Subject: Welding robot for our two-station cells

Hello,

We build arc welding cells with a work table on each side of the robot. The operator loads one table while the robot welds at the other. We need a six-axis welding robot arm on its own floor stand, about 500 a year. It is a middle-priced product: our buyers compare prices, but they also count downtime.

The arm must reach 1,434 mm from its vertical axis to the wrist centre and carry 6 kg. The load's centre may lie 200 mm from the wrist centre and 100 mm off the flange axis. The tool side must be ISO 9409-1-40-4-M6. Our torch hose is 22 mm across. If the torch hits a clamp, it must give way and stop the cell.

The tables are 800 mm high. With the torch vertical, we weld on them out to 1,250 mm from the robot's axis. The arm must swing at least 150° to each side and cross 180° in 1.5 s, stretched out and loaded. It should come back to a taught point within ±0.1 mm.

The stand may take up 650 mm square between the tables. Our fitters set M20 anchors in a concrete floor. Stand, arm and torch together must stay under 250 kg, the limit of their lifting gear.

The air is full of grinding dust and spatter, so we need IP54. The supply is 220 V and 4.5 kW. The control cabinet and the welding power source are separate orders, but the arm needs plug-in sockets for the cabinet's cables.

Please send us your proposal.

Regards,
Cell engineering

The designer's answer:

**What the arm has to hold**

Estimated masses are 18 kg for the lower arm, 21 for the elbow, 11 for the forearm and 3 for the wrist. Stretched level with 6 kg, the shoulder holds 9.81 × (18×0.30 + 21×0.65 + 11×1.0 + 3×1.28 + 6×1.48) = 420 N m. The elbow holds about 130 N m. The bend axis holds 6×9.81×0.2 = 12 N m, plus 2 for the wrist itself.

**Getting 1,434 mm without a long arm**

1. *A serial arm on a turning base.* A gantry over both tables would span 2 × 1.434 = 2.9 m and put posts where the operator loads.
2. *Shoulder 155 mm ahead of the waist axis.* The links are 590 mm and √(670² + 160²) = 689 mm, so the reach is 155 + 590 + 689 = 1,434 mm. With the shoulder on the waist axis, the links would grow by 1,434/1,279. Even at equal mass, the 420 N m would become 470.
3. *Shoulder 1,000 mm above the floor.* The stand gives 550 mm and the base and turret 450. With the nozzle on an 800 mm table, the wrist centre is 448 mm higher, 248 above the shoulder. The arm then reaches 155 + √(1,279² − 248²) = 1,410 mm.
4. *One lower arm, on the left as seen from the front.* The elbow motor reaches 130 mm to the right of the centre plane. A fork's second leg would have to pass outside that and need another bearing.

**Six drives with little lost motion**

5. *Cycloidal reducers for waist, shoulder and elbow; strain wave units for the wrist axes.* A planetary gearbox with 3 arcmin of play would let the wrist centre wander 1,434 × tan 0.05° = 1.25 mm.

| Axis | Needed, N m | Rated / peak, N m | Motor speed at full axis speed |
|---|---|---|---|
| Waist | 360 | 490 / 1,200 | 3,020 of 4,000 rpm |
| Shoulder | 420 | 560 / 1,500 | 3,500 of 4,000 |
| Elbow | 130 | 167 / 412 | 3,730 of 5,000 |
| Roll | 18 | 70 / 200 | 4,400 of 6,000 |
| Bend | 14 | 22 / 43 | 4,800 of 6,000 |
| Twist | 6 | 16 / 34 | 5,100 of 6,000 |

The waist figure is for 55 kg m², stretched and loaded, brought to 175°/s in 0.47 s. The roll figure is the bend's 14 plus about 4 for the forearm's own weight off its axis. Every motor has a brake. The shoulder's holds 12 × 120 = 1,440 N m before losses.

6. *Wrist motors about midway along the forearm.* Each weighs 1.3 kg. Toothed belts of 280 and 360 mm centre distance keep them off the bend axis, which spares the elbow 1.32×9.81×(0.28 + 0.36) = 8 N m and leaves the wrist housing slim.

**Iron below, aluminium above**

7. *Ductile iron for base and turret.* The shoulder doesn't lift them, and they stay close to the waist axis.
8. *A356 castings from the lower arm outward.* Every kilogram there loads the shoulder. The lower arm's 15 mm outer skin alone, counted as 100 mm deep because its edges are rounded, takes 1,500 N m at 1,500,000 / (15×100²/6) = 60 MPa. Sand-cast A356-T6 yields at about 165; fatigue at the tie holes is still to be worked out. Ribs and side walls come on top.
9. *Sand casting.* 500 a year doesn't repay die-casting tools for parts this large. The shapes need draft, cores and stock on the machined faces.

**Holding the stand down**

10. *A welded tube frame on four feet.* It is 560 mm square over the feet. I allow 3.5 kN m of overturning at the floor in a hard stop, an estimate. The far anchors stand 529 mm from the tipping edge, so each pulls 3,500 / (2×0.529) = 3.3 kN.

**Cables, hose and spatter**

11. *Motor leads through the waist and roll axes.* Steel tubes guard them. Between the two, a conduit climbs the lower arm's outer face. Loose turns in base and forearm take up the twist.
12. *Torch hose outside.* The roll tube's bore is 25 mm, so a 22 mm hose leaves no room for four leads. Outside, it can be changed without opening a housing. The price is that roll and twist together are limited to about half a turn.
13. *Sealing.* Lip seals close the turning joints, and O-rings, gaskets or sealant the covers. Five covers lie on 3 mm sponge squeezed to 2. The belt cover lies on solid rubber, which keeps it off the pulleys.

**Stopping before something breaks**

14. *Polyurethane buffers on waist, shoulder and elbow*, struck 2° past each range and squeezed between cast lugs, so their screws take no blow. Stretched out at full speed, the waist brings 55×3.05²/2 = 256 J. Over a buffer's 11 mm of rubber that means at least 23 kN, for which buffers and lugs must be sized before release.
15. *A bought collision sensor behind the torch.* It tilts up to 8° at 16 N m and opens the stop circuit. Stretched out and brought to 175°/s in 0.4 s, the 6 kg load weighs 59 N, pulls outward with 6×3.05²×1.6 = 89 N and sideways with 6×(3.05/0.4)×1.6 = 73 N, together √(59² + 89² + 73²) = 130 N. At 102 mm from the sensor's pivot that makes 13.2 N m, which would trip an 8 N m sensor. The price is that the nozzle, 295 mm from the pivot, presses on a clamp with 16/0.295 = 54 N before it yields, instead of 27. A phenolic holder insulates the torch from the arm.

**Making**

- Castings: sand cast, then milled, with related seats bored in one set-up where possible.
- Stand: sawn tube and laser-cut plate, welded. The robot's seats are milled afterwards, so weld distortion doesn't reach the base.
- Flat covers, hatch and harness bracket: laser-cut sheet, the bracket then bent.
- Gears and shafts: turned, hobbed and hardened; bores and journals ground.
- Cable tubes: turned, hardened and ground where seals run.
- Gear lid and roll motor plate: milled from plate.
- Driven pulleys, tool flange, tool adapter and torch holder: turned, then milled.
- Gaskets: die cut.
- Bought: motors, reducers, mitre gears, belts, bearings, seals, buffers, sockets, conduit, sensor and torch.

**Assembly and service**

1. Weld, mill and paint the stand; bolt on the base with its floor fitted.
2. Fit the waist reducer, turret, gear, lid with its tube, and motor.
3. Hang the lower arm with its reducer on the turret wall; fit the shoulder motor.
4. On a bench, build the wrist, screw it to the forearm, and the forearm to the elbow. Add motors and belts.
5. Hoist the upper arm onto the lower arm.
6. Draw in the leads; fit covers, connector plate and battery hatch.
7. Grease, set the axes at their zero notches, and fit the torch.

The waist, shoulder, elbow, roll and wrist gears each have two plugs, one to fill and one to vent. The encoder battery can be changed without losing the counts.

**Check against the brief**

- Reach 1,434 mm: met.
- 6 kg at 200 and 100 mm: met for static load on every axis. That load lies 102 mm from the sensor's pivot, which then carries 6×9.81×0.102 = 6.0 of its 16 N m at rest and 13.2 in the swing. At the waist's peak torque the sideways pull alone would put 6×(1,200/55)×1.6×0.102 = 21 N m on it and trip it. With the full offset load, the controller therefore takes 0.4 s to bring the waist to full speed or to stop it. Raised at the shoulder's peak torque, with about 40 kg m² on that axis, the load would put 6×(9.81 + 1.48×(1,500 − 420)/40)×0.102 = 30 N m on the sensor. Hard acceleration of the other axes may therefore trip it too, and their ramps with this load are still to be worked out.
- 1,250 mm over the tables: met, 1,410 mm.
- Swing of 150°: met, 165° each way.
- 180° in 1.5 s: 180/175 + 3.05×55/1,200 = 1.2 s at the waist's peak torque, and 180/175 + 0.4 = 1.4 s with the load at its full offset, to be tested.
- ±0.1 mm: to be tested.
- Stand within 650 mm: met, 560 mm.
- Under 250 kg: 222 kg estimated, to be weighed.
- Tool flange, M20 anchors and 22 mm hose: met, with four M6 on a 40 mm circle, 22 mm holes and a 22 mm clamp.
- Torch gives way and stops the cell: provided for sideways hits, to be tested. Missed for a push along the torch: the sensor only tilts, and the nozzle is 12 mm off its axis, so that takes 16/0.012 = 1,300 N. It needs a sensor that also yields lengthwise. The sensor's two wires need spare cores in the torch hose, which the buyer must confirm.
- Sockets for the cabinet: met, one for power and one for encoders.
- IP54: to be tested.
- 220 V, 4.5 kW: the motors suit 220 V. Their ratings add up to 4.55 kW, so all six can't run at full rating together. The draw in a real cycle is to be tested.
- Middle price: not costed.
- Downtime: not shown; the lives of reducers, belts and leads must be calculated.

Weak spots still open:

- The motors can overload the reducers: at the bend, 1.9×80 = 152 N m against 43. The cabinet's supplier must set each drive's current limit to the peak torque in the table, at the bend to 43/152 = 28% of the motor's peak.
- The waist bearings see 420 + 59×9.81×0.155 = 510 N m of static tilt, and 1,500 + (59×9.81 + 43×27)×0.155 = 1,770 when the shoulder's peak torque raises the arm's 43 kg m at 27 rad/s², to be checked against the unit ordered, as must the reducers' heights and hole patterns.
- The wrist hangs on one crossed roller bearing, whose tilting load must be compared with its rating.

design.py (build123d, millimetres) builds the pieces and their assembly, and ends with product, the parts list, where each made piece names the folder of its shop programs. Its other words: bodies: what moves as one, the first standing still; joins: how the copies of a body hold; joints: a tree, each at 0 in the pose drawn; couples: gears, screws, belts and cables; cables: drawn only; order: each copy with the way it comes from, and how far; show: about six seconds of the product at work; stands: false if it is held, hung or bolted down; mounted: what a wall, door or bench holds; yearly: how many are made in a year; spec: the ratings, loads, sizes and flows of such a product; drives: what moves each axis; tools: tool points with their payload; tolerances: datums, sizes and fits that matter, by piece. Part 1 of 6:

FILE: design.py
"""Six-axis arc welding robot on its pedestal: 1,434 mm reach, 6 kg payload."""

import math
from bisect import bisect
from functools import cache
from itertools import accumulate
from typing import NamedTuple

from build123d import *


# ---------------------------------------------------------------- Axes and links
PEDESTAL_HEIGHT = 550
SHOULDER_HEIGHT, SHOULDER_OFFSET = 450, 155
LOWER_ARM_LENGTH, ELBOW_OFFSET, FOREARM_LENGTH, WRIST_LENGTH = 590, 160, 670, 115
FOREARM_RISE = 5
WAIST_RANGE, SHOULDER_RANGE, ELBOW_RANGE = (-165, 165), (-75, 135), (-170, 83)  # from upright, with the forearm level
OVERRUN = 2  # degrees past each end of a range, where its buffer meets its lug

ROBOT = Pos(0, 0, PEDESTAL_HEIGHT)
SHOULDER = ROBOT * Pos(0, -SHOULDER_OFFSET, SHOULDER_HEIGHT)
ELBOW = SHOULDER * Pos(0, 0, LOWER_ARM_LENGTH) * Rot(-FOREARM_RISE, 0, 0)
FOREARM = ELBOW * Pos(0, 0, ELBOW_OFFSET)
WRIST = FOREARM * Pos(0, -FOREARM_LENGTH, 0) * Rot(FOREARM_RISE, 0, 0)

# ---------------------------------------------------------------- Shop standards
PITCH = {3: 0.5, 4: 0.7, 5: 0.8, 6: 1, 8: 1.25, 10: 1.5, 16: 2}
CLEARANCE = {3: 3.4, 4: 4.5, 5: 5.5, 6: 6.6, 8: 9, 10: 11, 16: 18}
COUNTERBORE = {3: 6, 4: 8, 5: 10, 6: 11, 8: 15}
HEAD = {3: (5.5, 2.5), 4: (7, 3), 5: (8.5, 4), 6: (10, 5), 8: (13, 6), 10: (16, 8), 16: (24, 14)}  # ISO 4762: across, key
KEYS = {8: (2, 1), 14: (5, 2.3), 19: (6, 2.8), 22: (6, 2.8)}  # DIN 6885: width, depth in the hub
PILOT_PLAY, MILLED_PLAY = 0.05, 0.08  # off the diameter of each turned spigot, and of each milled one
HUB_PLAY = 0.02  # off the diameter of a strain wave reducer's ground hub
PRESS = 0.07  # on the diameter of each pressed tube
GASKET, GASKET_GAP = 3, 2  # closed-cell EPDM sponge under five covers: as cut, and as squeezed
BELT_GASKET, BELT_GASKET_GAP = 2, 1.7  # solid EPDM, 50 Shore A, which bears the belt cover's screws and keeps it off the pulleys
ORING_CORD, ORING_GROOVE = 2.5, (3.4, 1.9)  # width and depth of its groove in a face, ISO 3601-2
STOCK, RIM_STOCK = 3, 2  # on cast faces that are machined, and on the rims of covers
EDGE_CHAMFER, EDGE_BREAK = 0.5, 0.3  # on plates, the tool flange and tie holes; and round the milled faces of the castings, where it is left undrawn
DRAFT = 2
DRILL_POINT = 118


class Servo(NamedTuple):
    """An AC servo motor with brake and encoder, to the usual flange sizes of its frame."""
    frame: float
    length: float
    flange: float
    pilot: float
    pilot_height: float
    circle: float
    screw: int
    shaft: float
    shaft_length: float


class Cycloid(NamedTuple):
    """A two-stage cycloidal reducer. Heights count from the seat of its case flange."""
    flange: float
    flange_height: float
    body: float
    below: float
    above: float
    carrier: float
    top: float
    bore: float
    case_screws: tuple  # count, circle, thread, first angle
    carrier_screws: tuple


class Wave(NamedTuple):
    """A strain wave reducer with its crossed roller bearing. Heights count from the seat of its ring."""
    ring: float
    ring_height: float
    hub: float
    height: float
    ring_screws: tuple  # count, circle, thread, first angle
    hub_screws: tuple


class Gear(NamedTuple):
    module: float
    teeth: int

    @property
    def pitch(self):
        return self.module * self.teeth

    @property
    def tip(self):
        return self.module * (self.teeth + 2)


# Outside sizes follow the catalogues; heights and hole patterns of the reducers are to be checked against the units that are ordered
MAIN_MOTOR = Servo(130, 156, 12, 110, 5, 145, 8, 22, 50)
ELBOW_MOTOR = Servo(80, 150, 8, 70, 3, 90, 6, 19, 35)
ROLL_MOTOR = Servo(60, 125, 7, 50, 3, 70, 5, 14, 30)
WRIST_MOTOR = Servo(60, 105, 7, 50, 3, 70, 5, 14, 30)
WAIST_UNIT = Cycloid(222, 22, 182, 20, 46, 150, 50, 74, (8, 204, 10, 22.5), (9, 120, 10, 30))
SHOULDER_UNIT = Cycloid(183, 16, 148, 34, 29, 120, 34, 38, (16, 165, 8, 11.25), (9, 90, 10, 30))
ELBOW_UNIT = Cycloid(145, 12, 116, 32, 27, 92, 32, 33, (16, 131, 6, 11.25), (6, 66, 10, 0))
ROLL_UNIT = Wave(142, 18, 110, 42, (12, 131, 5, 15), (12, 96, 5, 15))
WRIST_UNIT = Wave(80, 12, 65, 25, (8, 73, 3, 22.5), (8, 58, 3, 22.5))
WAIST_RATIO, SHOULDER_RATIO, ELBOW_RATIO, ROLL_RATIO, BEND_RATIO, TWIST_RATIO = 32.54, 121, 121, 50, 80, 50
WAIST_GEAR, WAIST_PINION = Gear(1.5, 92), Gear(1.5, 28)
ROLL_GEAR, ROLL_PINION = Gear(1, 64), Gear(1, 40)
WRIST_GEAR, MITRE_GEAR = Gear(1, 24), Gear(1.25, 20)
BACKLASH = 0.06
WAIST_CENTRES = (WAIST_GEAR.pitch + WAIST_PINION.pitch) / 2
ROLL_CENTRES = (ROLL_GEAR.pitch + ROLL_PINION.pitch) / 2
WRIST_CENTRES = WRIST_GEAR.pitch
BALL_BORE, BALL_OUTSIDE, BALL_WIDTH = 8, 16, 5  # bearing 688
# One ring of each bearing is pressed and the other slides, so that none is fitted through its balls or runs pinched.
JOURNAL, SHAFT_END, BALL_SEAT, TIGHT_SEAT = BALL_BORE + 0.009, BALL_BORE - 0.01, BALL_OUTSIDE + 0.005, BALL_OUTSIDE - 0.01  # m5, g5, H6 and N6
WAIST_BEARING, ROLL_BEARING, BEND_BEARING = (70, 90, 10), (50, 65, 7), (35, 47, 7)  # 6814, 6810 and 6807: they carry the gears and the belts on the three hollow inputs
# Each of these stops its shaft one way, on a shoulder in the casting; the reducer's own bearing stops it the other way.
END_PLAY, BALL_FLOAT, RUB_GAP = 0.1, 0.3, 0.7  # at each shoulder; beside a ring that must run free; between a cam and its reducer's walls
WAIST_FACE_RING, SHOULDER_FACE_RING, ELBOW_FACE_RING = 138, 50, 42  # bores of the O-rings that keep the grease off the carriers' outer joints
# Each buffer is struck on its face and squeezed between two cast lugs; its screw only keeps it in place.
BUFFER_D, BUFFER_HEIGHT, BUFFER_FLOOR, LUG_LEAN = 30, 15, 4, 0.5  # the last: how far a lug's drafted face may stand proud
PIN, PIN_ENTRY = 8, 8  # dowels that clock the base and the three main carriers, and how far each stands out


# ---------------------------------------------------------------- Drawing aids
# A face is (way out, level), such as ("-X", -85). Points on it are its two other coordinates, in the order x, y, z.
def way(side):
    return Vector(*[(1 if side[0] == "+" else -1) * (side[1] == name) for name in "XYZ"])


def sense(side):
    return 1 if side[0] == "+" else -1


def spot(axis, level, at=(0, 0)):
    point = list(at)
    point.insert("XYZ".index(axis[-1]), level)
    return Vector(*point)


def stand(face, at=(0, 0), turn=0):
    """The place of a piece whose z points out of the face."""
    side, level = face
    return Plane(spot(side, level, at), x_dir=(0, 1, 0) if side[1] == "X" else (1, 0, 0), z_dir=way(side)).location * Rot(0, 0, turn)


def polar(radius, angle, at=(0, 0)):
    return at[0] + radius * math.cos(math.radians(angle)), at[1] + radius * math.sin(math.radians(angle))


def ring(count, circle, thread=None, first=0, at=(0, 0)):
    return [polar(circle / 2, first + 360 * k / count, at) for k in range(count)]


def corners(half_a, half_b, at=(0, 0)):
    return [(at[0] + a * half_a, at[1] + b * half_b) for a, b in ((1, 1), (-1, 1), (-1, -1), (1, -1))]


def panel(a0, a1, b0, b1, radius):
    """The four discs of a rectangle with round corners."""
    return [(a1 - radius, b1 - radius, radius), (a0 + radius, b1 - radius, radius), (a0 + radius, b0 + radius, radius), (a1 - radius, b0 + radius, radius)]


def hull(axis, level, discs, grow=0):
    """The flat outline that a band takes round discs (a, b, radius), listed anticlockwise."""
    discs = [(a, b, r + grow) for a, b, r in discs]
    if len(discs) == 1:
        return Face(Wire.make_circle(discs[0][2], Plane(spot(axis, level, discs[0][:2]), z_dir=way("+" + axis[-1]))))
    pairs = list(zip(discs, discs[1:] + discs[:1]))
    normals = [math.degrees(math.atan2(q[1] - p[1], q[0] - p[0]) - math.acos((p[2] - q[2]) / math.dist(p[:2], q[:2]))) for p, q in pairs]
    on = lambda disc, angle: spot(axis, level, polar(disc[2], angle, disc))
    edges = []
    for k, (p, q) in enumerate(pairs):
        sweep = (normals[k] - normals[k - 1]) % 360
        edges += [Edge.make_three_point_arc(*(on(p, normals[k] - sweep * f) for f in (1, 0.5, 0))), Edge.make_line(on(p, normals[k]), on(q, normals[k]))]
    return Face(Wire(edges))


def prism(axis, start, end, discs):
    return Solid.extrude(hull(axis, start, discs), spot(axis, end - start))


def drafted(axis, start, end, discs, edge=0, angle=DRAFT):
    """A prism that narrows from start to end by its draft, with its far edge rounded."""
    solid = Solid.make_loft([hull(axis, start, discs).outer_wire(), hull(axis, end, discs, -abs(end - start) * math.tan(math.radians(angle))).outer_wire()], ruled=True)
    if edge:
        solid = solid.fillet(edge, [e for e in solid.edges() if abs(tuple(e.center())["XYZ".index(axis)] - end) < 0.01])
    return solid


def lathed(axis, points, at=(0, 0)):
    """A solid of revolution from its half section: (radius, level), or (radius, level, corner radius)."""
    outline = Face(Wire.make_polygon([spot(axis, p[1], (at[0] + p[0], at[1])) for p in points]))
    for radius, level, corner in (p for p in points if len(p) == 3):
        outline = outline.fillet_2d(corner, [outline.vertices().sort_by_distance(spot(axis, level, (at[0] + radius, at[1])))[0]])
    return Solid.revolve(outline, 360, Axis(spot(axis, 0, at), way("+" + axis[-1])))


def rod(axis, start, end, d, at=(0, 0), bore=0):
    return lathed(axis, [(bore / 2, start), (d / 2, start), (d / 2, end), (bore / 2, end)], at)


def block(x0, x1, y0, y1, z0, z1):
    return Solid.make_box(x1 - x0, y1 - y0, z1 - z0, Plane((x0, y0, z0)))


def section(x, y0, y1, z0, z1, n, mid, slope):
    """The outline across X at x: y0 to y1 wide at height mid, z0 to z1 high. n: 2 an ellipse, 6 nearly square. Both halves lean in from mid by the draft."""
    y, half, edges = (y0 + y1) / 2, (y1 - y0) / 2, []
    for high in (z1 - mid, z0 - mid):
        lean = min(slope * abs(high), 0.6 * half)
        turns = [k * math.pi / 400 for k in range(401)]
        rise = [abs(math.sin(t)) ** (2 / n) if 0 < k < 400 else 0 for k, t in enumerate(turns)]
        fine = [Vector(x, y + (half - lean * r) * math.copysign(abs(math.cos(t)) ** (2 / n), math.cos(t)), mid + high * r) for t, r in zip(turns, rise)]
        run = [0, *accumulate((b - a).length for a, b in zip(fine, fine[1:]))]
        spots = [(bisect(run, s := run[-1] * k / 12) - 1, s) for k in range(1, 12)]
        points = [fine[0], *(fine[i] + (fine[i + 1] - fine[i]) * ((s - run[i]) / (run[i + 1] - run[i])) for i, s in spots), fine[-1]]
        ways = [Vector(0, -lean, side * high).normalized() * (run[-1] / 12) for side in (1, -1)]
        edges.append(Edge.make_spline(points, ways, parameters=list(range(13)), scale=False))
    return Wire(edges)


def closing(row, depth, how):
    """Rows that close an end over depth: a "dome", a barrel about "y" or "z", or "flat" with an edge of that radius."""
    x, y0, y1, z0, z1, n, mid = row
    y, out = (y0 + y1) / 2, []
    for f in (0.12, 0.2, 0.3, 0.4, 0.5, 0.6, 0.7, 0.8, 0.87, 0.93, 0.97, 0.99, 1):
        fy, fz = {"dome": (f, f), "y": (1, f), "z": (f, 1 - (1 - f) ** 4 * 1.3), "flat": (1, 1)}[how]
        edge = abs(depth) * (1 - f) * (how == "flat")
        out.append((x + depth * (1 - math.sqrt(1 - f * f)), y + (y0 - y) * fy + edge, y + (y1 - y) * fy - edge, mid + (z0 - mid) * fz + edge, mid + (z1 - mid) * fz - edge, n, mid))
    return out


def evened(rows, fewest):
    """Rows at even steps, on curves that pass through the given ones and never overshoot them."""
    steps = [math.hypot(b[0] - a[0], max(abs(v - u) for u, v in zip(a[1:5], b[1:5]))) for a, b in zip(rows, rows[1:])]
    rates = [[(v - u) / h for u, v in zip(a, b)] for a, b, h in zip(rows, rows[1:], steps)]
    slopes = [rates[0], *([2 * p * q / (p + q) if p * q > 0 else 0 for p, q in zip(a, b)] for a, b in zip(rates, rates[1:])), rates[-1]]
    out, count = [], min(max(round(sum(steps) / 15), fewest), 40)
    for i in range(count):
        s, k = i * sum(steps) / (count - 1), 0
        while k < len(steps) - 1 and s > steps[k]:
            s, k = s - steps[k], k + 1
        t, h = s / steps[k], steps[k]
        out.append([(1 + 2 * t) * (1 - t) ** 2 * a + t * (1 - t) ** 2 * h * p + t * t * (3 - 2 * t) * b + t * t * (t - 1) * h * q for a, b, p, q in zip(rows[k], rows[k + 1], slopes[k], slopes[k + 1])])
    return out


def sculpted(rows, at, wall=0.0, start=None, end=None, draft=DRAFT, fewest=20):
    """A smooth solid along the x of the plane "at" through rows (x, y0, y1, z0, z1, n, mid), parted at mid. With wall: the room inside it.
    start, end: (depth, how) closes that end; None cuts it square."""
    if wall:
        slope = lambda k, i: (rows[min(k + 1, len(rows) - 1)][i] - rows[max(k - 1, 0)][i]) / (rows[min(k + 1, len(rows) - 1)][0] - rows[max(k - 1, 0)][0])
        rows = [(r[0], *(r[i] + wall * math.hypot(1, slope(k, i)) * (1 if i % 2 else -1) for i in range(1, 5)), *r[5:]) for k, r in enumerate(rows)]
    for side, how in ((1, start), (-1, end)):
        first, rest = (rows[0], rows[1:]) if side > 0 else (rows[-1], rows[-2::-1])
        first = (first[0] + side * wall, *first[1:])
        rows = ((closing(first, side * max(how[0] - wall, 1), how[1]) if how else [first]) + rest)[::side]
    rows = evened(rows, fewest)
    near = [(rows[max(k - 1, 0)], rows[min(k + 1, len(rows) - 1)]) for k in range(len(rows))]
    steep = [min(math.hypot(1, max(abs(b[1] - a[1]), abs(b[2] - a[2])) / (b[0] - a[0])), 4) for a, b in near]
    return Solid.make_loft([at * section(*r, math.tan(math.radians(draft)) * s) for r, s in zip(rows, steep)])


def on_skin(skin, inside, side):
    """Where a casting's outside lies over a point within it, toward that side."""
    hits = [hit for hit, _ in skin.find_intersection_points(Axis(inside, way(side)))]
    return [round(v, 1) for v in max(hits, key=way(side).dot)]


def blend(solids, radius):
    """Adds to the casting that is being built, with a fillet where the two meet."""
    add(solids)
    fillet(edges(Select.NEW), radius)


# ---------------------------------------------------------------- Machined features
class Flat(NamedTuple):
    """A face milled flat within an outline of discs."""
    name: str
    face: tuple
    discs: list
    stock: float = STOCK + 1
    inside: float = 0  # diameter of the opening in its middle

    def cutters(self):
        side, level = self.face
        return [prism(side, level, level + sense(side) * self.stock, self.discs)]


class Seat(NamedTuple):
    """A round seat, bore or recess, sunk from a face."""
    name: str
    face: tuple
    d: float
    depth: float
    at: tuple = (0, 0)
    rough: float = 0  # diameter of the hole that is there before
    lead: float = 0.5

    def cutters(self):
        side, level = self.face
        mouth = [(self.d / 2 + self.lead, 0), (self.d / 2, self.lead)] if self.lead else [(self.d / 2, 0)]
        return [lathed(side, [(r, level - sense(side) * s) for r, s in [(0, 0), *mouth, (self.d / 2, self.depth), (0, self.depth)]], self.at)]


class Groove(NamedTuple):
    """The groove in a face for an O-ring of that bore, which bears on its outer wall."""
    name: str
    face: tuple
    bore: float
    at: tuple = (0, 0)

    @property
    def d(self):
        return self.bore + 2 * ORING_CORD

    def cutters(self):
        (side, level), (width, depth) = self.face, ORING_GROOVE
        return [rod(side, level - sense(side) * depth, level, self.d, self.at, self.d - 2 * width)]


class Undercut(NamedTuple):
    """A groove in the wall of a bore; its face is the flank toward the mouth."""
    name: str
    face: tuple
    d: float
    width: float
    at: tuple = (0, 0)

    def cutters(self):
        side, level = self.face
        return [rod(side, level - sense(side) * self.width, level, self.d, self.at)]


class Holes(NamedTuple):
    """Holes of one size: "drilled", "reamed", "tapped" (d is the thread) or "spot" (a counterbore or spot face)."""
    name: str
    face: tuple
    points: list
    d: float
    depth: float
    kind: str = "drilled"
    through: bool = False
    fine: float = 0  # pitch, where it isn't the coarse one
    lead: float = 0  # chamfer of the mouth

    @property
    def pitch(self):
        return self.fine or PITCH[self.d]

    @property
    def drill(self):
        if self.kind == "tapped":
            return math.ceil(round(10 * (self.d - self.pitch), 3)) / 10
        return round(self.d - 0.2, 1) if self.kind == "reamed" else self.d

    @property
    def drill_depth(self):
        if self.kind == "tapped":
            return self.depth + 3 * self.pitch
        return self.depth + 1 if self.kind == "reamed" else self.depth

    def cutters(self):
        side, level = self.face
        mouth = [(0, -3 * self.lead), (self.d / 2 + 4 * self.lead, -3 * self.lead)] if self.lead else [(0, 0)]
        half = [*mouth, (self.d / 2, self.lead), (self.d / 2, self.depth)]
        if self.through or self.kind == "spot":
            half.append((0, self.depth))
        else:
            if self.drill < self.d:
                half += [(self.drill / 2, self.depth), (self.drill / 2, self.drill_depth)]
            half.append((0, self.drill_depth + self.drill / 2 / math.tan(math.radians(DRILL_POINT / 2))))
        return [lathed(side, [(r, level - sense(side) * s) for r, s in half], at) for at in self.points]


def tapped(name, face, points, thread, depth, through=False, fine=0):
    return Holes(name, face, points, thread, depth, "tapped", through, fine)


def passing(name, face, points, thread, depth):
    return Holes(name, face, points, CLEARANCE[thread], depth, "drilled", True)


class Swung(NamedTuple):
    """Holes that are turned about the x axis by an angle."""
    holes: Holes
    angle: float

    def cutters(self):
        return [cutter.rotate(Axis.X, self.angle) for cutter in self.holes.cutters()]


def slot(name, face, ends, width, depth):
    side, level = face
    return Flat(name, (side, level - sense(side) * depth), [(*at, width / 2) for at in ends], depth + STOCK + 1)


def zero_notch(face, angle, inner, outer, at=(0, 0), width=6, depth=5):
    """One of the two notches that face each other across a joint. At the axis's zero a gauge key of their width drops into both"""
    return slot("zero notch", face, [polar(radius, angle, at) for radius in (inner, outer)], width, depth)


def pin_slot(face, radius, angle, at=(0, 0)):
    """It takes a dowel closely across and freely toward the pilot, so that the two don't fight"""
    return slot("dowel slot", face, [polar(radius + play, angle, at) for play in (-1, 1)], PIN + 0.04, PIN_ENTRY + 1)


def carrier_pin(unit):
    """Radius and angle of the dowel between two of the carrier's screws."""
    count, circle, _, first = unit.carrier_screws
    return circle / 2, first + 180 / count


def grease_port(name, face, at, length, sunk, through=True):
    """A sunk seat, the thread of a plug DIN 908 M10x1 and the passage behind it"""
    side, level = face
    return [Seat(f"{name} seat", (side, level + sense(side) * sunk), 18, sunk, at, lead=0), tapped(name, face, [at], 10, 10, fine=1), Holes(f"{name} passage", face, [at], 6, length, through=through)]


def stop_lug(axis, start, end, struck, discs, turn=0):
    """A cast lug that has the outline of the discs at the level where it is struck, and corners of one radius; turn swings it about the x axis."""
    sides = [Vector(q[1] - p[1], p[0] - q[0]).normalized() for p, q in zip(discs, discs[1:] + discs[:1])]
    outward = [(a + b) / (1 + a.dot(b)) * math.tan(math.radians(1.5)) for a, b in zip(sides[-1:] + sides, sides)]
    outline = lambda level, below: hull(axis, level, [(a + below * v.X, b + below * v.Y, r) for (a, b, r), v in zip(discs, outward)]).outer_wire()
    lug = Solid.make_loft([outline(start, abs(struck - start)), outline(end, -abs(end - struck))], ruled=True)
    return lug.fillet(2, lug.faces().sort_by_distance(spot(axis, 100 * end - 99 * start, discs[0][:2]))[0].edges()).rotate(Axis.X, turn)


def machine(*features):
    """Cuts the features from the piece that is being built."""
    for feature in features:
        add(feature.cutters(), mode=Mode.SUBTRACT)


# ---------------------------------------------------------------- Base
FOOT, FOOT_HOLES, FOOT_PAD, FOOT_RELIEF, FOOT_TOP, FOOT_SEAT = 300, 260, 74, 5, 19, 17
DRUM_R, DRUM_TOP, DRUM_WALL = 149, 238, 9
DECK, DECK_THICKNESS = 190, 20
BOX_HALF, BOX_TOP, BOX_FACE = 100, 170, 202  # connector box
# The deck is closed under the reducer by a pan, which keeps the grease; a lip seal in it runs on the cable tube
PAN_FLOOR, PAN_UNDER, PAN_SEAL, PAN_SEAL_SEAT, PAN_PLUG_SEAT, PAN_PLUG_AT = 163, 150, (62, 8), 153, -141, (0, 165)  # the plug lies midway between two of the reducer's screws
WAIST_STOP_AT, WAIST_STOP_HALF, WAIST_STOP_PAD, WAIST_STOP_REACH = (178, 222), 11, 202, 196
WAIST_ZERO, BASE_PINS = 45, [(137, 92), (-137, 92)]
PLATE_SCREWS = [(x, z) for z in (21, 158) for x in (-78, 0, 78)]
EARTH_SEAT, EARTH_AT = BOX_TOP - 1, (70, 178)
FLOOR_D, FLOOR_OPENING, FLOOR_TOP, FLOOR_THICKNESS, FLOOR_SCREWS = 290, 268, 7, 2, ring(12, 280, first=15)
FLOOR_SEAT, BOX_OPENING = FLOOR_TOP + GASKET_GAP, panel(-BOX_HALF + 14, BOX_HALF - 14, 30, 149, 12)
FOOT_BOLTS = corners(FOOT_HOLES / 2, FOOT_HOLES / 2)
FOOT_PADS = [panel(x - FOOT_PAD / 2, x + FOOT_PAD / 2, y - FOOT_PAD / 2, y + FOOT_PAD / 2, 19) for x, y in corners((FOOT - FOOT_PAD) / 2 - 1, (FOOT - FOOT_PAD) / 2 - 1)]
BASE_UNDER = [
    *[Flat("foot pad", ("-Z", 0), [(a, b, r + 8) for a, b, r in pad]) for pad in FOOT_PADS],
    passing("foot bolt holes", ("-Z", 0), FOOT_BOLTS, 16, FOOT_TOP),
    Seat("floor seat", ("-Z", 0), FLOOR_D + 2, FLOOR_SEAT, rough=264, lead=0),
    tapped("floor screws", ("-Z", FLOOR_SEAT), FLOOR_SCREWS, 4, 7.5),
    pin_slot(("-Z", 0), 0, 0, BASE_PINS[1]),
    Holes("dowel", ("-Z", 0), BASE_PINS[:1], PIN, PIN_ENTRY + 1, "reamed")]
BASE_ABOVE = [
    Flat("drum rim", ("+Z", DRUM_TOP), [(0, 0, DRUM_R + 1)], inside=260),
    Flat("reducer seat", ("+Z", DECK), [(0, 0, WAIST_UNIT.flange / 2 + 3)], inside=WAIST_UNIT.body - 2 * STOCK),
    Seat("reducer pilot", ("+Z", DECK), WAIST_UNIT.body, DECK_THICKNESS + 1, rough=WAIST_UNIT.body - 2 * STOCK, lead=1),
    tapped("reducer screws", ("+Z", DECK), ring(*WAIST_UNIT.case_screws), 10, 21),
    Seat("seal seat", ("+Z", PAN_FLOOR), PAN_SEAL[0], PAN_FLOOR - PAN_SEAL_SEAT, rough=46),
    Seat("tube passage", ("+Z", PAN_SEAL_SEAT), 52, PAN_SEAL_SEAT - PAN_UNDER + 1, rough=46, lead=0),
    zero_notch(("+Z", DRUM_TOP), WAIST_ZERO, 130, 152),
    Holes("foot bolt seats", ("+Z", FOOT_TOP + 1), FOOT_BOLTS, 34, FOOT_TOP + 1 - FOOT_SEAT, "spot"),
    Holes("earth screw seat", ("+Z", BOX_TOP + 1), [EARTH_AT], 16, BOX_TOP + 1 - EARTH_SEAT, "spot"),
    tapped("earth screw", ("+Z", EARTH_SEAT), [EARTH_AT], 6, 12)]
BASE_REAR = [
    Flat("connector plate seat", ("+Y", BOX_FACE), panel(-BOX_HALF - 6, BOX_HALF + 6, -3, BOX_TOP + 6, 12), 8),
    tapped("connector plate screws", ("+Y", BOX_FACE), PLATE_SCREWS, 5, 11)]
BASE_SIDE = grease_port("waist grease inlet", ("-X", PAN_PLUG_SEAT), PAN_PLUG_AT, 56, 8, through=False)
WAIST_STOP_HOLE = tapped("buffer screws", ("+X", WAIST_STOP_HALF + LUG_LEAN), [WAIST_STOP_AT], 6, 2 * (WAIST_STOP_HALF + LUG_LEAN), True)


@cache
def base_skin():
    top, lean = DRUM_TOP + STOCK, (DRUM_TOP + STOCK - FOOT_RELIEF) * math.tan(math.radians(1.2))
    with BuildPart() as skin:
        add(lathed("Z", [(0, FOOT_RELIEF), (DRUM_R, FOOT_RELIEF), (DRUM_R - lean, top), (0, top)]))
        blend(drafted("Z", FOOT_RELIEF, BOX_TOP, panel(-BOX_HALF, BOX_HALF, 60, BOX_FACE + 6, 10), 5, 1.2), 4)
        blend(drafted("Z", BOX_TOP - 8, WAIST_STOP_PAD, panel(-30, 30, 120, WAIST_STOP_REACH + 2, 10)), 3)
        add(stop_lug("Z", WAIST_STOP_PAD - 4, DRUM_TOP, WAIST_STOP_AT[1], panel(-WAIST_STOP_HALF, WAIST_STOP_HALF, 130, WAIST_STOP_REACH - 1, 3)))
        blend(drafted("Z", FOOT_RELIEF, FOOT_TOP, panel(-FOOT / 2, FOOT / 2, -FOOT / 2, FOOT / 2, 20), 3), 3)
        add([drafted("Z", FOOT_RELIEF, -STOCK, pad) for pad in FOOT_PADS])
    return skin.part


@cache
def base_room():
    inner, bore, under = DRUM_R - DRUM_WALL, WAIST_UNIT.body / 2 - STOCK, DECK - DECK_THICKNESS
    with BuildPart() as room:
        add(lathed("Z", [(0, -5), (FLOOR_OPENING / 2, -5), (FLOOR_OPENING / 2, FOOT_TOP), (inner, FOOT_TOP + 12), (inner - 3, under, 10), (bore + 13, under, 6), (bore + 12, PAN_UNDER, 8), (23, PAN_UNDER),
                         (23, PAN_FLOOR), (bore, PAN_FLOOR, 2), (bore, DECK + STOCK), (inner - 5, DECK + STOCK, 8), (inner - 4, DRUM_TOP + 5), (0, DRUM_TOP + 5)]))
        add(rod("X", -DRUM_R, -86, 26, PAN_PLUG_AT) - rod("Z", 0, DRUM_TOP, 2 * bore + 8), mode=Mode.SUBTRACT)  # rib round the grease passage
        add([rod("Z", DECK - 33, under + 5, 24, at) for at in ring(*WAIST_UNIT.case_screws)], mode=Mode.SUBTRACT)  # bosses for the reducer's screws
        add(prism("Y", 60, BOX_FACE + 10, BOX_OPENING))
    return room.part


def make_base():
    with BuildPart() as base:
        add(base_skin())
        add(base_room(), mode=Mode.SUBTRACT)
        machine(*BASE_UNDER, *BASE_ABOVE, *BASE_REAR, *BASE_SIDE, WAIST_STOP_HOLE)
    return base.part


# ---------------------------------------------------------------- Turret
TURRET_FOOT = DECK + WAIST_UNIT.top
TURRET_RIM, TURRET_RIM_TOP, TURRET_R, TURRET_TOP = 150, 260, 139, 298
GEAR_ROOM, GEAR_FLOOR, PINION_ROOM, PINION_FLOOR, PINION_BOSS = 148, 256, 56, 251, 78
WALL_RIGHT, WALL_LEFT, WALL_HALF = -3, -55, 70
WALL_RECESS = 20  # for the carrier's screw heads
SHOULDER_AT = (-SHOULDER_OFFSET, SHOULDER_HEIGHT)
WAIST_MOTOR_AT = (0, WAIST_CENTRES)
LID_SCREWS = [polar(82, 330), (78, 70), (-78, 70), polar(82, 210)]
LID_OUTLINE = [(0, 0, 80), (*LID_SCREWS[0], 10), (76, 72, 12), (56, 146, 12), (-56, 146, 12), (-76, 72, 12), (*LID_SCREWS[3], 10)]
WALL_OUTLINE = [(-SHOULDER_OFFSET + 38, SHOULDER_HEIGHT + 42, 28), (-SHOULDER_OFFSET - 42, SHOULDER_HEIGHT + 42, 28), (-SHOULDER_OFFSET - 42, SHOULDER_HEIGHT - 46, 28),
                (-150, 262, 14), (-107, 262, 14)]
CARRIER_FACE, WALL_FACED, WALL_FACED_D = WALL_LEFT + 4, WALL_LEFT + 1, SHOULDER_UNIT.body + 10  # the wall is faced where the reducer's case turns past it
WAIST_BEARING_AT = TURRET_FOOT + BALL_FLOAT  # shut in between the carrier and a shoulder; it is open, and the grease rises through it
SEAL_WIDTH = 8
WALL_PLUG_SEAT, WALL_PLUG_AT = SHOULDER_HEIGHT + WALL_HALF - 4, (-39, -SHOULDER_OFFSET)
# The shoulder's two buffers ride on the arm: their level, their radius, and the angles of their faces from the rear
SHOULDER_STOP_LEVEL, SHOULDER_STOP_R, SHOULDER_STOPS, SHOULDER_ZERO = -74, 110, (9, 118), 270
TURRET_LUG_TOP = SHOULDER_STOP_LEVEL - 12


def shoulder_lug(face, behind):
    """The outline of a lug that follows the buffers' circle, from its face to a distance behind it."""
    step, half = math.copysign(3, behind - face), BUFFER_D / 2 - 3
    along = lambda radius, v: (math.sqrt(radius ** 2 - v ** 2), v, 3)
    discs = [(SHOULDER_STOP_R - half, face + step, 3), (SHOULDER_STOP_R + half, face + step, 3), along(SHOULDER_STOP_R + half, behind), along(SHOULDER_STOP_R - half + 3, behind)]
    return discs if step > 0 else discs[::-1]


WAIST_FACE_GROOVE = Groove("O-ring groove", ("-Z", TURRET_FOOT), WAIST_FACE_RING)  # outside the screws, whose heads lie in the grease
SHOULDER_FACE_GROOVE = Groove("O-ring groove", ("-X", CARRIER_FACE), SHOULDER_FACE_RING, SHOULDER_AT)
TURRET_UNDER = [
    Flat("reducer boss", ("-Z", TURRET_FOOT - 3), [(0, 0, 92)], inside=74),
    Seat("reducer pilot", ("-Z", TURRET_FOOT - 3), WAIST_UNIT.carrier, 3, rough=74),
    Seat("sleeve passage", ("-Z", TURRET_FOOT), WAIST_BEARING[1] - 5, GEAR_FLOOR - TURRET_FOOT + 1, rough=74, lead=0),
    Seat("bearing seat", ("-Z", TURRET_FOOT), WAIST_BEARING[1] + 0.01, WAIST_BEARING_AT + WAIST_BEARING[2] + END_PLAY - TURRET_FOOT, rough=WAIST_BEARING[1] - 5),
    WAIST_FACE_GROOVE,
    passing("carrier screws", ("-Z", TURRET_FOOT), ring(*WAIST_UNIT.carrier_screws), 10, GEAR_FLOOR - TURRET_FOOT + STOCK),
    pin_slot(("-Z", TURRET_FOOT), *carrier_pin(WAIST_UNIT)),
    zero_notch(("-Z", TURRET_FOOT + 2), WAIST_ZERO, 139, 156)]
TURRET_ABOVE = [
    Flat("lid seat", ("+Z", TURRET_TOP), [(a, b, r + 1) for a, b, r in LID_OUTLINE], 7),
    Seat("gear room", ("+Z", TURRET_TOP), GEAR_ROOM, TURRET_TOP - GEAR_FLOOR, rough=74),
    Seat("pinion room", ("+Z", TURRET_TOP), PINION_ROOM, TURRET_TOP - PINION_FLOOR, WAIST_MOTOR_AT, lead=0),
    tapped("lid screws", ("+Z", TURRET_TOP), LID_SCREWS, 6, 15),
    *grease_port("shoulder grease outlet", ("+Z", WALL_PLUG_SEAT), WALL_PLUG_AT, 48, 5)]
TURRET_RIGHT = [
    Flat("motor seat", ("+X", WALL_RIGHT), panel(-SHOULDER_OFFSET - 76, -SHOULDER_OFFSET + 76, SHOULDER_HEIGHT - 68, SHOULDER_HEIGHT + 76, 10), 6),
    Seat("motor pilot", ("+X", WALL_RIGHT), MAIN_MOTOR.pilot, WALL_RECESS, SHOULDER_AT),
    Seat("seal seat", ("+X", WALL_RIGHT - WALL_RECESS), 50, SEAL_WIDTH, SHOULDER_AT),
    Seat("input passage", ("+X", WALL_RIGHT - WALL_RECESS - SEAL_WIDTH), 42, 28, SHOULDER_AT),
    passing("carrier screws", ("+X", WALL_RIGHT - WALL_RECESS), ring(*SHOULDER_UNIT.carrier_screws, at=SHOULDER_AT), 10, 36),
    tapped("motor screws", ("+X", WALL_RIGHT), ring(4, MAIN_MOTOR.circle, first=45, at=SHOULDER_AT), 8, 16)]
TURRET_LEFT = [
    Flat("face beside the reducer's case", ("-X", WALL_FACED), [(*SHOULDER_AT, WALL_FACED_D / 2)], inside=42),
    Seat("carrier pilot", ("-X", WALL_FACED), SHOULDER_UNIT.carrier, CARRIER_FACE - WALL_FACED, SHOULDER_AT, rough=42),
    SHOULDER_FACE_GROOVE,
    pin_slot(("-X", CARRIER_FACE), *carrier_pin(SHOULDER_UNIT), SHOULDER_AT),
    zero_notch(("-X", TURRET_LUG_TOP), SHOULDER_ZERO, 96, 124, SHOULDER_AT)]


@cache
def turret_skin():
    with BuildPart() as skin:
        add(lathed("Z", [(0, TURRET_FOOT - 3 - STOCK), (88, TURRET_FOOT - 3 - STOCK), (90, TURRET_FOOT + 1), (TURRET_RIM, TURRET_FOOT + 2, 2), (TURRET_RIM, TURRET_RIM_TOP - 2, 5),
                         (TURRET_R, TURRET_RIM_TOP, 4), (TURRET_R - 1, TURRET_TOP + 2, 10), (0, TURRET_TOP + STOCK)]))
        add(drafted("X", 0, WALL_LEFT, WALL_OUTLINE, 4))
        add(drafted("X", 0, WALL_FACED - STOCK, WALL_OUTLINE, 4) & drafted("X", WALL_LEFT + 5, WALL_FACED - STOCK, [(*SHOULDER_AT, WALL_FACED_D / 2 - 1)]))  # stock where it is faced
        for reach in (62, -84):  # gussets on both sides of the wall
            add(Solid.make_loft([hull("X", 0, [(-108, 367, 14), (-150, 367, 14), (-128, 280, 12), (-106, 280, 12)]).outer_wire(),
                                 hull("X", reach, [(-103, 293, 6), (-107 if reach < 0 else -114, 293, 6), (-105 if reach < 0 else -112, 284, 6), (-102, 284, 6)]).outer_wire()], ruled=True))
        for face, end, behind in zip(SHOULDER_STOPS, SHOULDER_RANGE, (-42, 42)):
            add(Pos(0, *SHOULDER_AT) * stop_lug("X", WALL_LEFT + 8, TURRET_LUG_TOP, SHOULDER_STOP_LEVEL, shoulder_lug(0, behind), face + end + math.copysign(OVERRUN, end)))
        for side in (WAIST_STOP_HALF, -WAIST_STOP_HALF):  # the waist's stop lug, and its root in the rim
            add(drafted("X", 0, side, panel(-WAIST_STOP_REACH, -TURRET_RIM, WAIST_STOP_PAD + 4, TURRET_RIM_TOP, 7), 3))
            add(drafted("X", 0, 1.3 * side, [(-TURRET_R + 12, TURRET_FOOT + 10, 7), (-TURRET_R + 12, TURRET_RIM_TOP + 16, 7), (12 - WAIST_STOP_REACH, TURRET_RIM_TOP - 6, 7),
                                           (12 - WAIST_STOP_REACH, TURRET_FOOT + 10, 7)], 3))
    return skin.part


@cache
def turret_room():
    with BuildPart() as room:
        add(lathed("Z", [(90, TURRET_FOOT - 2), (TURRET_R - 9, TURRET_FOOT - 2), (TURRET_R - 11, TURRET_TOP - 14, 8), (90, TURRET_TOP - 14, 8)]))
        add(prism("Z", TURRET_FOOT - 5, TURRET_TOP, [(*WAIST_MOTOR_AT, PINION_BOSS / 2), (0, TURRET_R, PINION_BOSS / 2)]), mode=Mode.SUBTRACT)  # the pinion's boss, run out into the rim
        add(prism("Z", TURRET_FOOT - 5, TURRET_TOP, panel(WALL_LEFT, 0, -150, -70, 8)), mode=Mode.SUBTRACT)
        add([prism("Z", TURRET_TOP - 27, TURRET_TOP, [(x, y, 10), (0.8 * x, 0.8 * y, 12)]) for x, y in LID_SCREWS[1:3]], mode=Mode.SUBTRACT)  # bosses for the lid's screws
        add(lathed("Z", [(0, TURRET_FOOT - 8), (37, TURRET_FOOT - 8), (37, GEAR_FLOOR + STOCK), (GEAR_ROOM / 2 - STOCK, GEAR_FLOOR + STOCK, 4), (GEAR_ROOM / 2 - STOCK, TURRET_TOP + 8), (0, TURRET_TOP + 8)]))
    return room.part


def make_turret():
    with BuildPart() as turret:
        add(turret_skin())
        add(turret_room(), mode=Mode.SUBTRACT)
        machine(*TURRET_UNDER, *TURRET_ABOVE, *TURRET_RIGHT, *TURRET_LEFT)
    return turret.part


# ---------------------------------------------------------------- Lower arm, about the shoulder axis
HUB_FACE, HUB_R = CARRIER_FACE - SHOULDER_UNIT.top, 92
ARM_PARTING = -140
ELBOW_FACE = -84
ARM_TOP_FACE = ELBOW_FACE - ELBOW_UNIT.top + 4
ARM_TOP_FLOOR = -136  # under the carrier's screw heads
ARM_TOP = (0, LOWER_ARM_LENGTH)
# height, rear, front, outer face, inner face, fullness, parting
ARM_ROWS = [(-86, -12, 12, -143, -128, 3, ARM_PARTING), (-80, -32, 32, -145, -122, 3, ARM_PARTING), (-62, -60, 60, -151, -112, 3.5, ARM_PARTING), (-35, -79, 79, -160, -104, 4, ARM_PARTING),
            (0, -86, 86, -170, -98, 4.5, ARM_PARTING), (50, -85, 85, -181, -94, 5, ARM_PARTING), (115, -79, 79, -189, -95, 5, ARM_PARTING), (210, -69, 69, -191, -117, 5, ARM_PARTING),
            (300, -63, 63, -192, -132, 5, ARM_PARTING), (430, -62, 62, -192, -134, 5, ARM_PARTING), (540, -69, 69, -184, -131, 5, ARM_PARTING), (590, -73, 73, -176, -128, 4.5, ARM_PARTING),
            (622, -67, 67, -168, -128, 4, ARM_PARTING), (646, -49, 49, -158, -130, 3.5, ARM_PARTING), (660, -26, 26, -150, -133, 3, ARM_PARTING), (664, -10, 10, -145, -136, 3, ARM_PARTING)]
ARM_PLANE = Plane((0, 0, 0), x_dir=(0, 0, 1), z_dir=(1, 0, 0))
ARM_POCKET_FLOOR = -177
ARM_POCKETS = [[(-54, 148, 13), (0, 150, 13), (-48, 196, 13)], [(55, 140, 13), (41, 268, 13), (-30, 219, 13)], [(-44, 246, 12), (26, 294, 12), (-40, 342, 12)],
               [(39, 318, 12), (39, 412, 12), (-26, 365, 12)], [(-39, 389, 12), (26, 436, 12), (-41, 462, 12)]]  # between diagonal ribs
ARM_HOLLOW, ARM_HOLLOW_ROOF = [(-55, 108, 12), (30, 122, 12), (-47, 185, 11)], -109  # the lowest pocket runs on under the buffer's lug
CLAMP_HEIGHTS, CLAMP_SEAT, CLAMP_SPAN = (157, 415), -194, 52
SHOULDER_LUG_TOP, SHOULDER_LUG_LENGTH = WALL_LEFT - 3, 42
SHOULDER_STOP_HOLES = [Swung(tapped("buffer screw", (side, sense(side) * (LUG_LEAN - BUFFER_HEIGHT)), [(SHOULDER_STOP_LEVEL, SHOULDER_STOP_R)], 6, 13), face) for side, face in zip(("-Z", "+Z"), SHOULDER_STOPS)]
ELBOW_STOP_LEVEL, ELBOW_STOP_R, ELBOW_STOP_HALF, ELBOW_LUG_TOP = -104, 96, 20, ELBOW_FACE - 4
ELBOW_STOP_HOLES = [tapped("buffer screw", (side, sense(side) * (ELBOW_STOP_HALF + LUG_LEAN)), [(ELBOW_STOP_LEVEL, LOWER_ARM_LENGTH - ELBOW_STOP_R)], 6, 13) for side in ("+Y", "-Y")]
ARM_TIE_HOLES = passing("hose tie holes", ("-X", CLAMP_SEAT), [ARM_POCKETS[k][i][:2] for k, i in ((0, 0), (0, 2), (1, 0), (4, 1), (4, 2))], 6, ARM_POCKET_FLOOR - CLAMP_SEAT)
ELBOW_FACE_GROOVE = Groove("O-ring groove", ("+X", ARM_TOP_FACE - 4), ELBOW_FACE_RING, ARM_TOP)
ARM_INNER = [
    Flat("shoulder flange", ("+X", HUB_FACE), [(0, 0, HUB_R + 1)], inside=SHOULDER_UNIT.body - 10),
    Seat("shoulder pilot", ("+X", HUB_FACE), SHOULDER_UNIT.body, SHOULDER_UNIT.below + 3, rough=SHOULDER_UNIT.body - 14, lead=1),
    tapped("shoulder case screws", ("+X", HUB_FACE), ring(*SHOULDER_UNIT.case_screws), 8, 17),
    zero_notch(("+X", HUB_FACE), SHOULDER_ZERO, HUB_R - 2, HUB_R + 4),
    zero_notch(("+X", ELBOW_LUG_TOP), 270, 90, 118, ARM_TOP),
    Flat("elbow flange", ("+X", ARM_TOP_FACE), [(*ARM_TOP, 66)]),
    Seat("elbow pilot", ("+X", ARM_TOP_FACE), ELBOW_UNIT.carrier, 4, ARM_TOP),
    ELBOW_FACE_GROOVE,
    passing("elbow carrier screws", ("+X", ARM_TOP_FACE - 4), ring(*ELBOW_UNIT.carrier_screws, at=ARM_TOP), 10, 24),
    pin_slot(("+X", ARM_TOP_FACE - 4), carrier_pin(ELBOW_UNIT)[0], -carrier_pin(ELBOW_UNIT)[1], ARM_TOP)]
ARM_PLUG_SEAT = -174
CLAMP_RING_D, CLAMP_RING_BORE, CLAMP_RING_THICKNESS = 86, 40, 5  # steel under the heads of the elbow's carrier screws, which would sink into the casting
ARM_OUTER = [
    Flat("screw head seat", ("-X", ARM_TOP_FLOOR), [(*ARM_TOP, CLAMP_RING_D / 2 + 0.5)], 6),
    tapped("elbow grease plug", ("-X", ARM_TOP_FLOOR), [ARM_TOP], 10, 21, True, 1),
    Flat("plug seat", ("-X", ARM_PLUG_SEAT), [(0, 0, 16)]),
    tapped("shoulder grease inlet", ("-X", ARM_PLUG_SEAT), [(0, 0)], 10, 19, True, 1),
    *[Flat("clamp seat", ("-X", CLAMP_SEAT), [(CLAMP_SPAN / 2, z, 16), (-CLAMP_SPAN / 2, z, 16)]) for z in CLAMP_HEIGHTS],
    tapped("clamp screws", ("-X", CLAMP_SEAT), [(y, z) for z in CLAMP_HEIGHTS for y in (CLAMP_SPAN / 2, -CLAMP_SPAN / 2)], 5, 10)]

@cache
def lower_arm_skin():
    with BuildPart() as arm:
        add(sculpted(ARM_ROWS, ARM_PLANE))
        add(lathed("X", [(0, ARM_PARTING - 4), (HUB_R - 12, ARM_PARTING - 4), (HUB_R + 1, ARM_PARTING), (HUB_R, HUB_FACE + STOCK), (0, HUB_FACE + STOCK)]))
        blend(drafted("X", ARM_PARTING, ARM_TOP_FACE + STOCK, [(*ARM_TOP, 64)]), 3)
        for side, face in zip((1, -1), SHOULDER_STOPS):  # lugs behind the shoulder's buffers, on webs that tie them to the hub
            lug = shoulder_lug(side * BUFFER_HEIGHT, side * (BUFFER_HEIGHT + SHOULDER_LUG_LENGTH))
            add(stop_lug("X", ARM_PARTING, SHOULDER_LUG_TOP, SHOULDER_STOP_LEVEL, lug, face))
            add(stop_lug("X", ARM_PARTING, HUB_FACE - 3, ARM_PARTING, [(0.8 * u, 0.8 * v + side * 4, r + 3) for u, v, r in lug], face))
        elbow_stop = LOWER_ARM_LENGTH - ELBOW_STOP_R
        add(stop_lug("X", ARM_PARTING, ELBOW_LUG_TOP, ELBOW_STOP_LEVEL, panel(-ELBOW_STOP_HALF, ELBOW_STOP_HALF, elbow_stop - 17, elbow_stop + 17, 3)))
        add(drafted("X", ARM_PARTING, -178, panel(-71, -50, 227, 302, 6), 3))  # pad for the user's brackets
        add(drafted("X", ARM_PARTING, -135, panel(-71, -50, 227, 302, 6), 3))
        blend([drafted("X", -180, CLAMP_SEAT - STOCK, [(CLAMP_SPAN / 2, z, 14), (-CLAMP_SPAN / 2, z, 14)], angle=5) for z in CLAMP_HEIGHTS], 2)
        blend(drafted("X", -160, ARM_PLUG_SEAT - STOCK, [(0, 0, 15)], angle=5), 2)
        add(drafted("X", -195, ARM_PARTING - 1, [(*ARM_TOP, 49)], 3), mode=Mode.SUBTRACT)
    return arm.part


@cache
def lower_arm_room():
    with BuildPart() as room:
        add(drafted("X", HUB_FACE + 5, -180, [(0, 0, SHOULDER_UNIT.body / 2 - STOCK)]))
        split(bisect_by=Plane((-155, 0, 0), z_dir=(1, 0, 0.3)))
        fillet(room.faces().sort_by_distance((-165, 0, 0))[0].edges(), 5)
        add([drafted("X", -88, ARM_POCKET_FLOOR, pocket, 4) for pocket in ARM_POCKETS])
        add(drafted("X", ARM_HOLLOW_ROOF, ARM_POCKET_FLOOR + 2, ARM_HOLLOW, 4))
    return room.part


def arm_tie_holes():
    """Each is countersunk at its own level on the curved skin"""
    mouths = [on_skin(lower_arm_skin(), (ARM_POCKET_FLOOR, *at), "-X") for at in ARM_TIE_HOLES.points]
    return [ARM_TIE_HOLES._replace(face=("-X", x), points=[(y, z)], depth=ARM_POCKET_FLOOR - x, lead=EDGE_CHAMFER) for x, y, z in mouths]


def make_lower_arm():
    with BuildPart() as arm:
        add(lower_arm_skin())
        add(lower_arm_room(), mode=Mode.SUBTRACT)
        machine(*arm_tie_holes(), *ARM_INNER, *ARM_OUTER, *SHOULDER_STOP_HOLES, *ELBOW_STOP_HOLES)
    return arm.part


def make_clamp_ring():
    with BuildPart() as clamp:
        with BuildSketch():
            Circle(CLAMP_RING_D / 2)
            Circle(CLAMP_RING_BORE / 2, mode=Mode.SUBTRACT)
            with Locations(ring(*ELBOW_UNIT.carrier_screws)):
                Circle(CLEARANCE[10] / 2, mode=Mode.SUBTRACT)
        extrude(amount=CLAMP_RING_THICKNESS)
    return clamp.part


# ---------------------------------------------------------------- Elbow housing and its cover, about the elbow axis
ROLL_AT = (0, ELBOW_OFFSET)
ROLL_MOTOR_AT = (0, ELBOW_OFFSET + ROLL_CENTRES)
FOREARM_FACE = -140
ROLL_RING_FACE = FOREARM_FACE - 3
ROLL_HUB_FACE = ROLL_RING_FACE + ROLL_UNIT.height
ELBOW_FRONT, ROLL_WALL, ROLL_PLATE_SEAT, ELBOW_REAR = FOREARM_FACE + 3, ROLL_HUB_FACE + 10, -62, 28
ROLL_GEAR_ROOM, ROLL_SEAL = 110, 158
ELBOW_RIGHT, ELBOW_MOTOR_SEAT, ELBOW_OPENING = 56, -20, 126
# forward, below and above the roll axis, right, left, fullness, parting
ELBOW_ROWS = [(-90, -66, 94, -68, 68, 3.2, 0), (-60, -70, 97, -75, 75, 3.2, 0), (-28, -74, 99, -80, 80, 3, 0), (30, -78, 100, -82, 82, 3, 0), (80, -84, 99, -84, 84, 2.7, 0),
              (118, -88, 97, -87, 87, 2.2, 0), (-ELBOW_FRONT + STOCK, -88, 96, -87, 87, 2.1, 0)]
ELBOW_PLANE = Plane((0, 0, ELBOW_OFFSET), x_dir=(0, -1, 0), z_dir=(-1, 0, 0))
ELBOW_NECK = [(-6, -14, 92), (-40, 112, 34), (-84, 112, 46)]
ELBOW_WALL, COVER_WALL = 7, 4
NECK_ROOT, NECK_TAPER = 14, 4  # the neck's wall at its root, and the degrees by which it thins from there, so that it freezes toward its feeder
ELBOW_LUG_LENGTH, ELBOW_PARTITION = 26, 64  # a wall at that height shuts the motor's open pocket off from the inside of the arm
ROLL_PLATE_SCREWS = [(x, ELBOW_OFFSET + z) for x, z in ((52, 34), (-52, 34), (-59, -19), (59, -19))]
ELBOW_COVER_SCREWS = [(x, ELBOW_OFFSET + z) for x, z in ((52, 69), (-52, 69), (-53, -47), (53, -47))]
ELBOW_COVER_GRIP = 30
# The conduit enters opposite the middle of the elbow's range, so that the lower arm never passes in front of its fitting.
GLAND_SEAT, GLAND_AT = -85, polar(120, 90 - sum(ELBOW_RANGE) / 2)
LEAD_GLAND_SEAT, LEAD_GLAND_AT, LEAD_GLAND = 85, (-25, ELBOW_OFFSET - 10), 20  # for the elbow motor's two leads
ROLL_PLUG_SEAT, ROLL_PLUG_AT = 81, (-77, ELBOW_OFFSET + 7)
ELBOW_OUTLET_SEAT, ELBOW_OUTLET_AT = 79, (-41, 0)
HOSE_SEAT, HOSE_CLAMP_AT, HOSE_CLAMP_SPAN = 74, (-95, 84), 36  # for the weld hose's holder, in front of the wrap
HOSE_CLAMP_SCREWS = [(HOSE_CLAMP_AT[0], HOSE_CLAMP_AT[1] + side * HOSE_CLAMP_SPAN / 2) for side in (1, -1)]
HOSE_PAD = panel(HOSE_CLAMP_AT[0] - 12, HOSE_CLAMP_AT[0] + 12, HOSE_CLAMP_AT[1] - 26, HOSE_CLAMP_AT[1] + 26, 6)
ELBOW_LEFT = [
    Flat("reducer flange", ("-X", ELBOW_FACE), [(0, 0, 80)], inside=ELBOW_UNIT.body - 2 * STOCK),
    Seat("reducer pilot", ("-X", ELBOW_FACE), ELBOW_UNIT.body, ELBOW_UNIT.below + 2, rough=30, lead=1),
    tapped("reducer case screws", ("-X", ELBOW_FACE), ring(*ELBOW_UNIT.case_screws), 6, 15),
    zero_notch(("-X", ELBOW_FACE + 8), 270, 86, 110),
    *grease_port("roll grease inlet", ("-X", -ROLL_PLUG_SEAT), ROLL_PLUG_AT, 32, 5),
    Flat("conduit fitting seat", ("-X", GLAND_SEAT), [(*GLAND_AT, 29)]),
    tapped("conduit fitting", ("-X", GLAND_SEAT), [GLAND_AT], 32, 16, True, 1.5)]
ELBOW_MOTOR_SIDE = [
    Flat("motor seat", ("+X", ELBOW_MOTOR_SEAT), [(0, 0, 60)], inside=30),
    Seat("motor pilot", ("+X", ELBOW_MOTOR_SEAT), ELBOW_MOTOR.pilot, 4, rough=30),
    Seat("seal seat", ("+X", ELBOW_MOTOR_SEAT - 4), 45, SEAL_WIDTH, rough=30),
    Seat("input passage", ("+X", ELBOW_MOTOR_SEAT - 4 - SEAL_WIDTH), 38, 22, rough=30, lead=0),
    tapped("motor screws", ("+X", ELBOW_MOTOR_SEAT), ring(4, ELBOW_MOTOR.circle, first=45), 6, 14),
    Flat("gland seat", ("+X", LEAD_GLAND_SEAT), [(*LEAD_GLAND_AT, 18)]),
    tapped("gland", ("+X", LEAD_GLAND_SEAT), [LEAD_GLAND_AT], LEAD_GLAND, 13, True, 1.5),
    Flat("hose holder seat", ("+X", HOSE_SEAT), [(y, z, r + 2.5) for y, z, r in HOSE_PAD], 12),
    tapped("hose holder screws", ("+X", HOSE_SEAT), HOSE_CLAMP_SCREWS, 5, 11),
    *grease_port("roll grease outlet", ("+X", ROLL_PLUG_SEAT), ROLL_PLUG_AT, 32, 5)]
ELBOW_FORE = [
    Flat("front face", ("-Y", ELBOW_FRONT), [(*ROLL_AT, 99)], inside=ROLL_UNIT.ring - 2),
    Seat("seal seat", ("-Y", ELBOW_FRONT), ROLL_SEAL, SEAL_WIDTH, ROLL_AT, ROLL_UNIT.ring - 2),
    Seat("reducer room", ("-Y", ELBOW_FRONT + SEAL_WIDTH), ROLL_UNIT.ring + 4, ROLL_HUB_FACE - 3 - ELBOW_FRONT - SEAL_WIDTH, ROLL_AT, 54, 0),
    Seat("reducer pilot", ("-Y", ROLL_HUB_FACE - 3), ROLL_UNIT.hub, 3, ROLL_AT, 54),
    Seat("input passage", ("-Y", ROLL_HUB_FACE), ROLL_BEARING[1] - 4, 14, ROLL_AT, 54, 0),
    Seat("bearing seat", ("-Y", ROLL_HUB_FACE), ROLL_BEARING[1] + 0.01, BALL_FLOAT + ROLL_BEARING[2] + END_PLAY, ROLL_AT, ROLL_BEARING[1] - 4),
    zero_notch(("-Y", ELBOW_FRONT), 90, 88, 102, ROLL_AT),
    passing("reducer hub screws", ("-Y", ROLL_HUB_FACE), ring(*ROLL_UNIT.hub_screws, at=ROLL_AT), 5, 14)]
ELBOW_AFT = [
    Flat("cover seat", ("+Y", ELBOW_REAR), panel(-84, 84, ELBOW_OFFSET - 76, ELBOW_OFFSET + 103, 30)),
    tapped("cover screws", ("+Y", ELBOW_REAR), ELBOW_COVER_SCREWS, 4, 12),
    Flat("motor plate seat", ("+Y", ROLL_PLATE_SEAT), [(0, ELBOW_OFFSET, 62), (58, ELBOW_OFFSET - 18, 10), (52, ELBOW_OFFSET + 34, 10), (23, ELBOW_OFFSET + 75, 10),
                                                     (-23, ELBOW_OFFSET + 75, 10), (-52, ELBOW_OFFSET + 34, 10), (-58, ELBOW_OFFSET - 18, 10)]),
    Seat("gear room", ("+Y", ROLL_PLATE_SEAT), ROLL_GEAR_ROOM, ROLL_PLATE_SEAT - ROLL_WALL, ROLL_AT, 54),
    Seat("pinion room", ("+Y", ROLL_PLATE_SEAT), 48, 24, ROLL_MOTOR_AT, lead=0),
    tapped("motor plate screws", ("+Y", ROLL_PLATE_SEAT), ROLL_PLATE_SCREWS, 4, 12),
    *grease_port("elbow grease outlet", ("+Y", ELBOW_OUTLET_SEAT), ELBOW_OUTLET_AT, ELBOW_OUTLET_SEAT - 17, 8)]


def corner_boss(x, z, radius):
    """A boss for a cover screw, run out into the corner of the barrel."""
    return [(x, z, radius), (x * 1.5, z + (z - ELBOW_OFFSET - 12) * 0.5, radius + 3)]


@cache
def elbow_barrel(wall=0):
    return sculpted(ELBOW_ROWS, ELBOW_PLANE, wall, start=(16, "flat"), fewest=40)


@cache
def elbow_skin():
    with BuildPart() as skin:
        add(elbow_barrel())
        split(bisect_by=Plane((0, ELBOW_REAR + STOCK, 0), z_dir=(0, -1, 0)))
        add(drafted("X", 0, ELBOW_RIGHT, ELBOW_NECK, 16))
        add(drafted("X", 0, ELBOW_FACE + 8, ELBOW_NECK, 8))
        add(drafted("X", 0, ELBOW_FACE - STOCK, [(0, 0, 80)]))
        add(drafted("X", 0, GLAND_SEAT - STOCK, [(*GLAND_AT, 30)]))
        blend(drafted("X", 60, LEAD_GLAND_SEAT + STOCK, [(*LEAD_GLAND_AT, 18)], angle=5), 3)
        add(drafted("X", ELBOW_RIGHT - 16, HOSE_SEAT + STOCK, [(y, z, r + 1) for y, z, r in HOSE_PAD]))
        for side, end in zip((1, -1), ELBOW_RANGE):  # lugs that meet the buffers on the lower arm
            near, far = sorted(side * (ELBOW_STOP_HALF + BUFFER_HEIGHT + behind) for behind in (0, ELBOW_LUG_LENGTH))
            add(stop_lug("X", 0, ELBOW_STOP_LEVEL - 16, ELBOW_STOP_LEVEL, panel(near, far, -ELBOW_STOP_R - 14, -ELBOW_STOP_R + 17, 3), side * OVERRUN - end))
    return skin.part
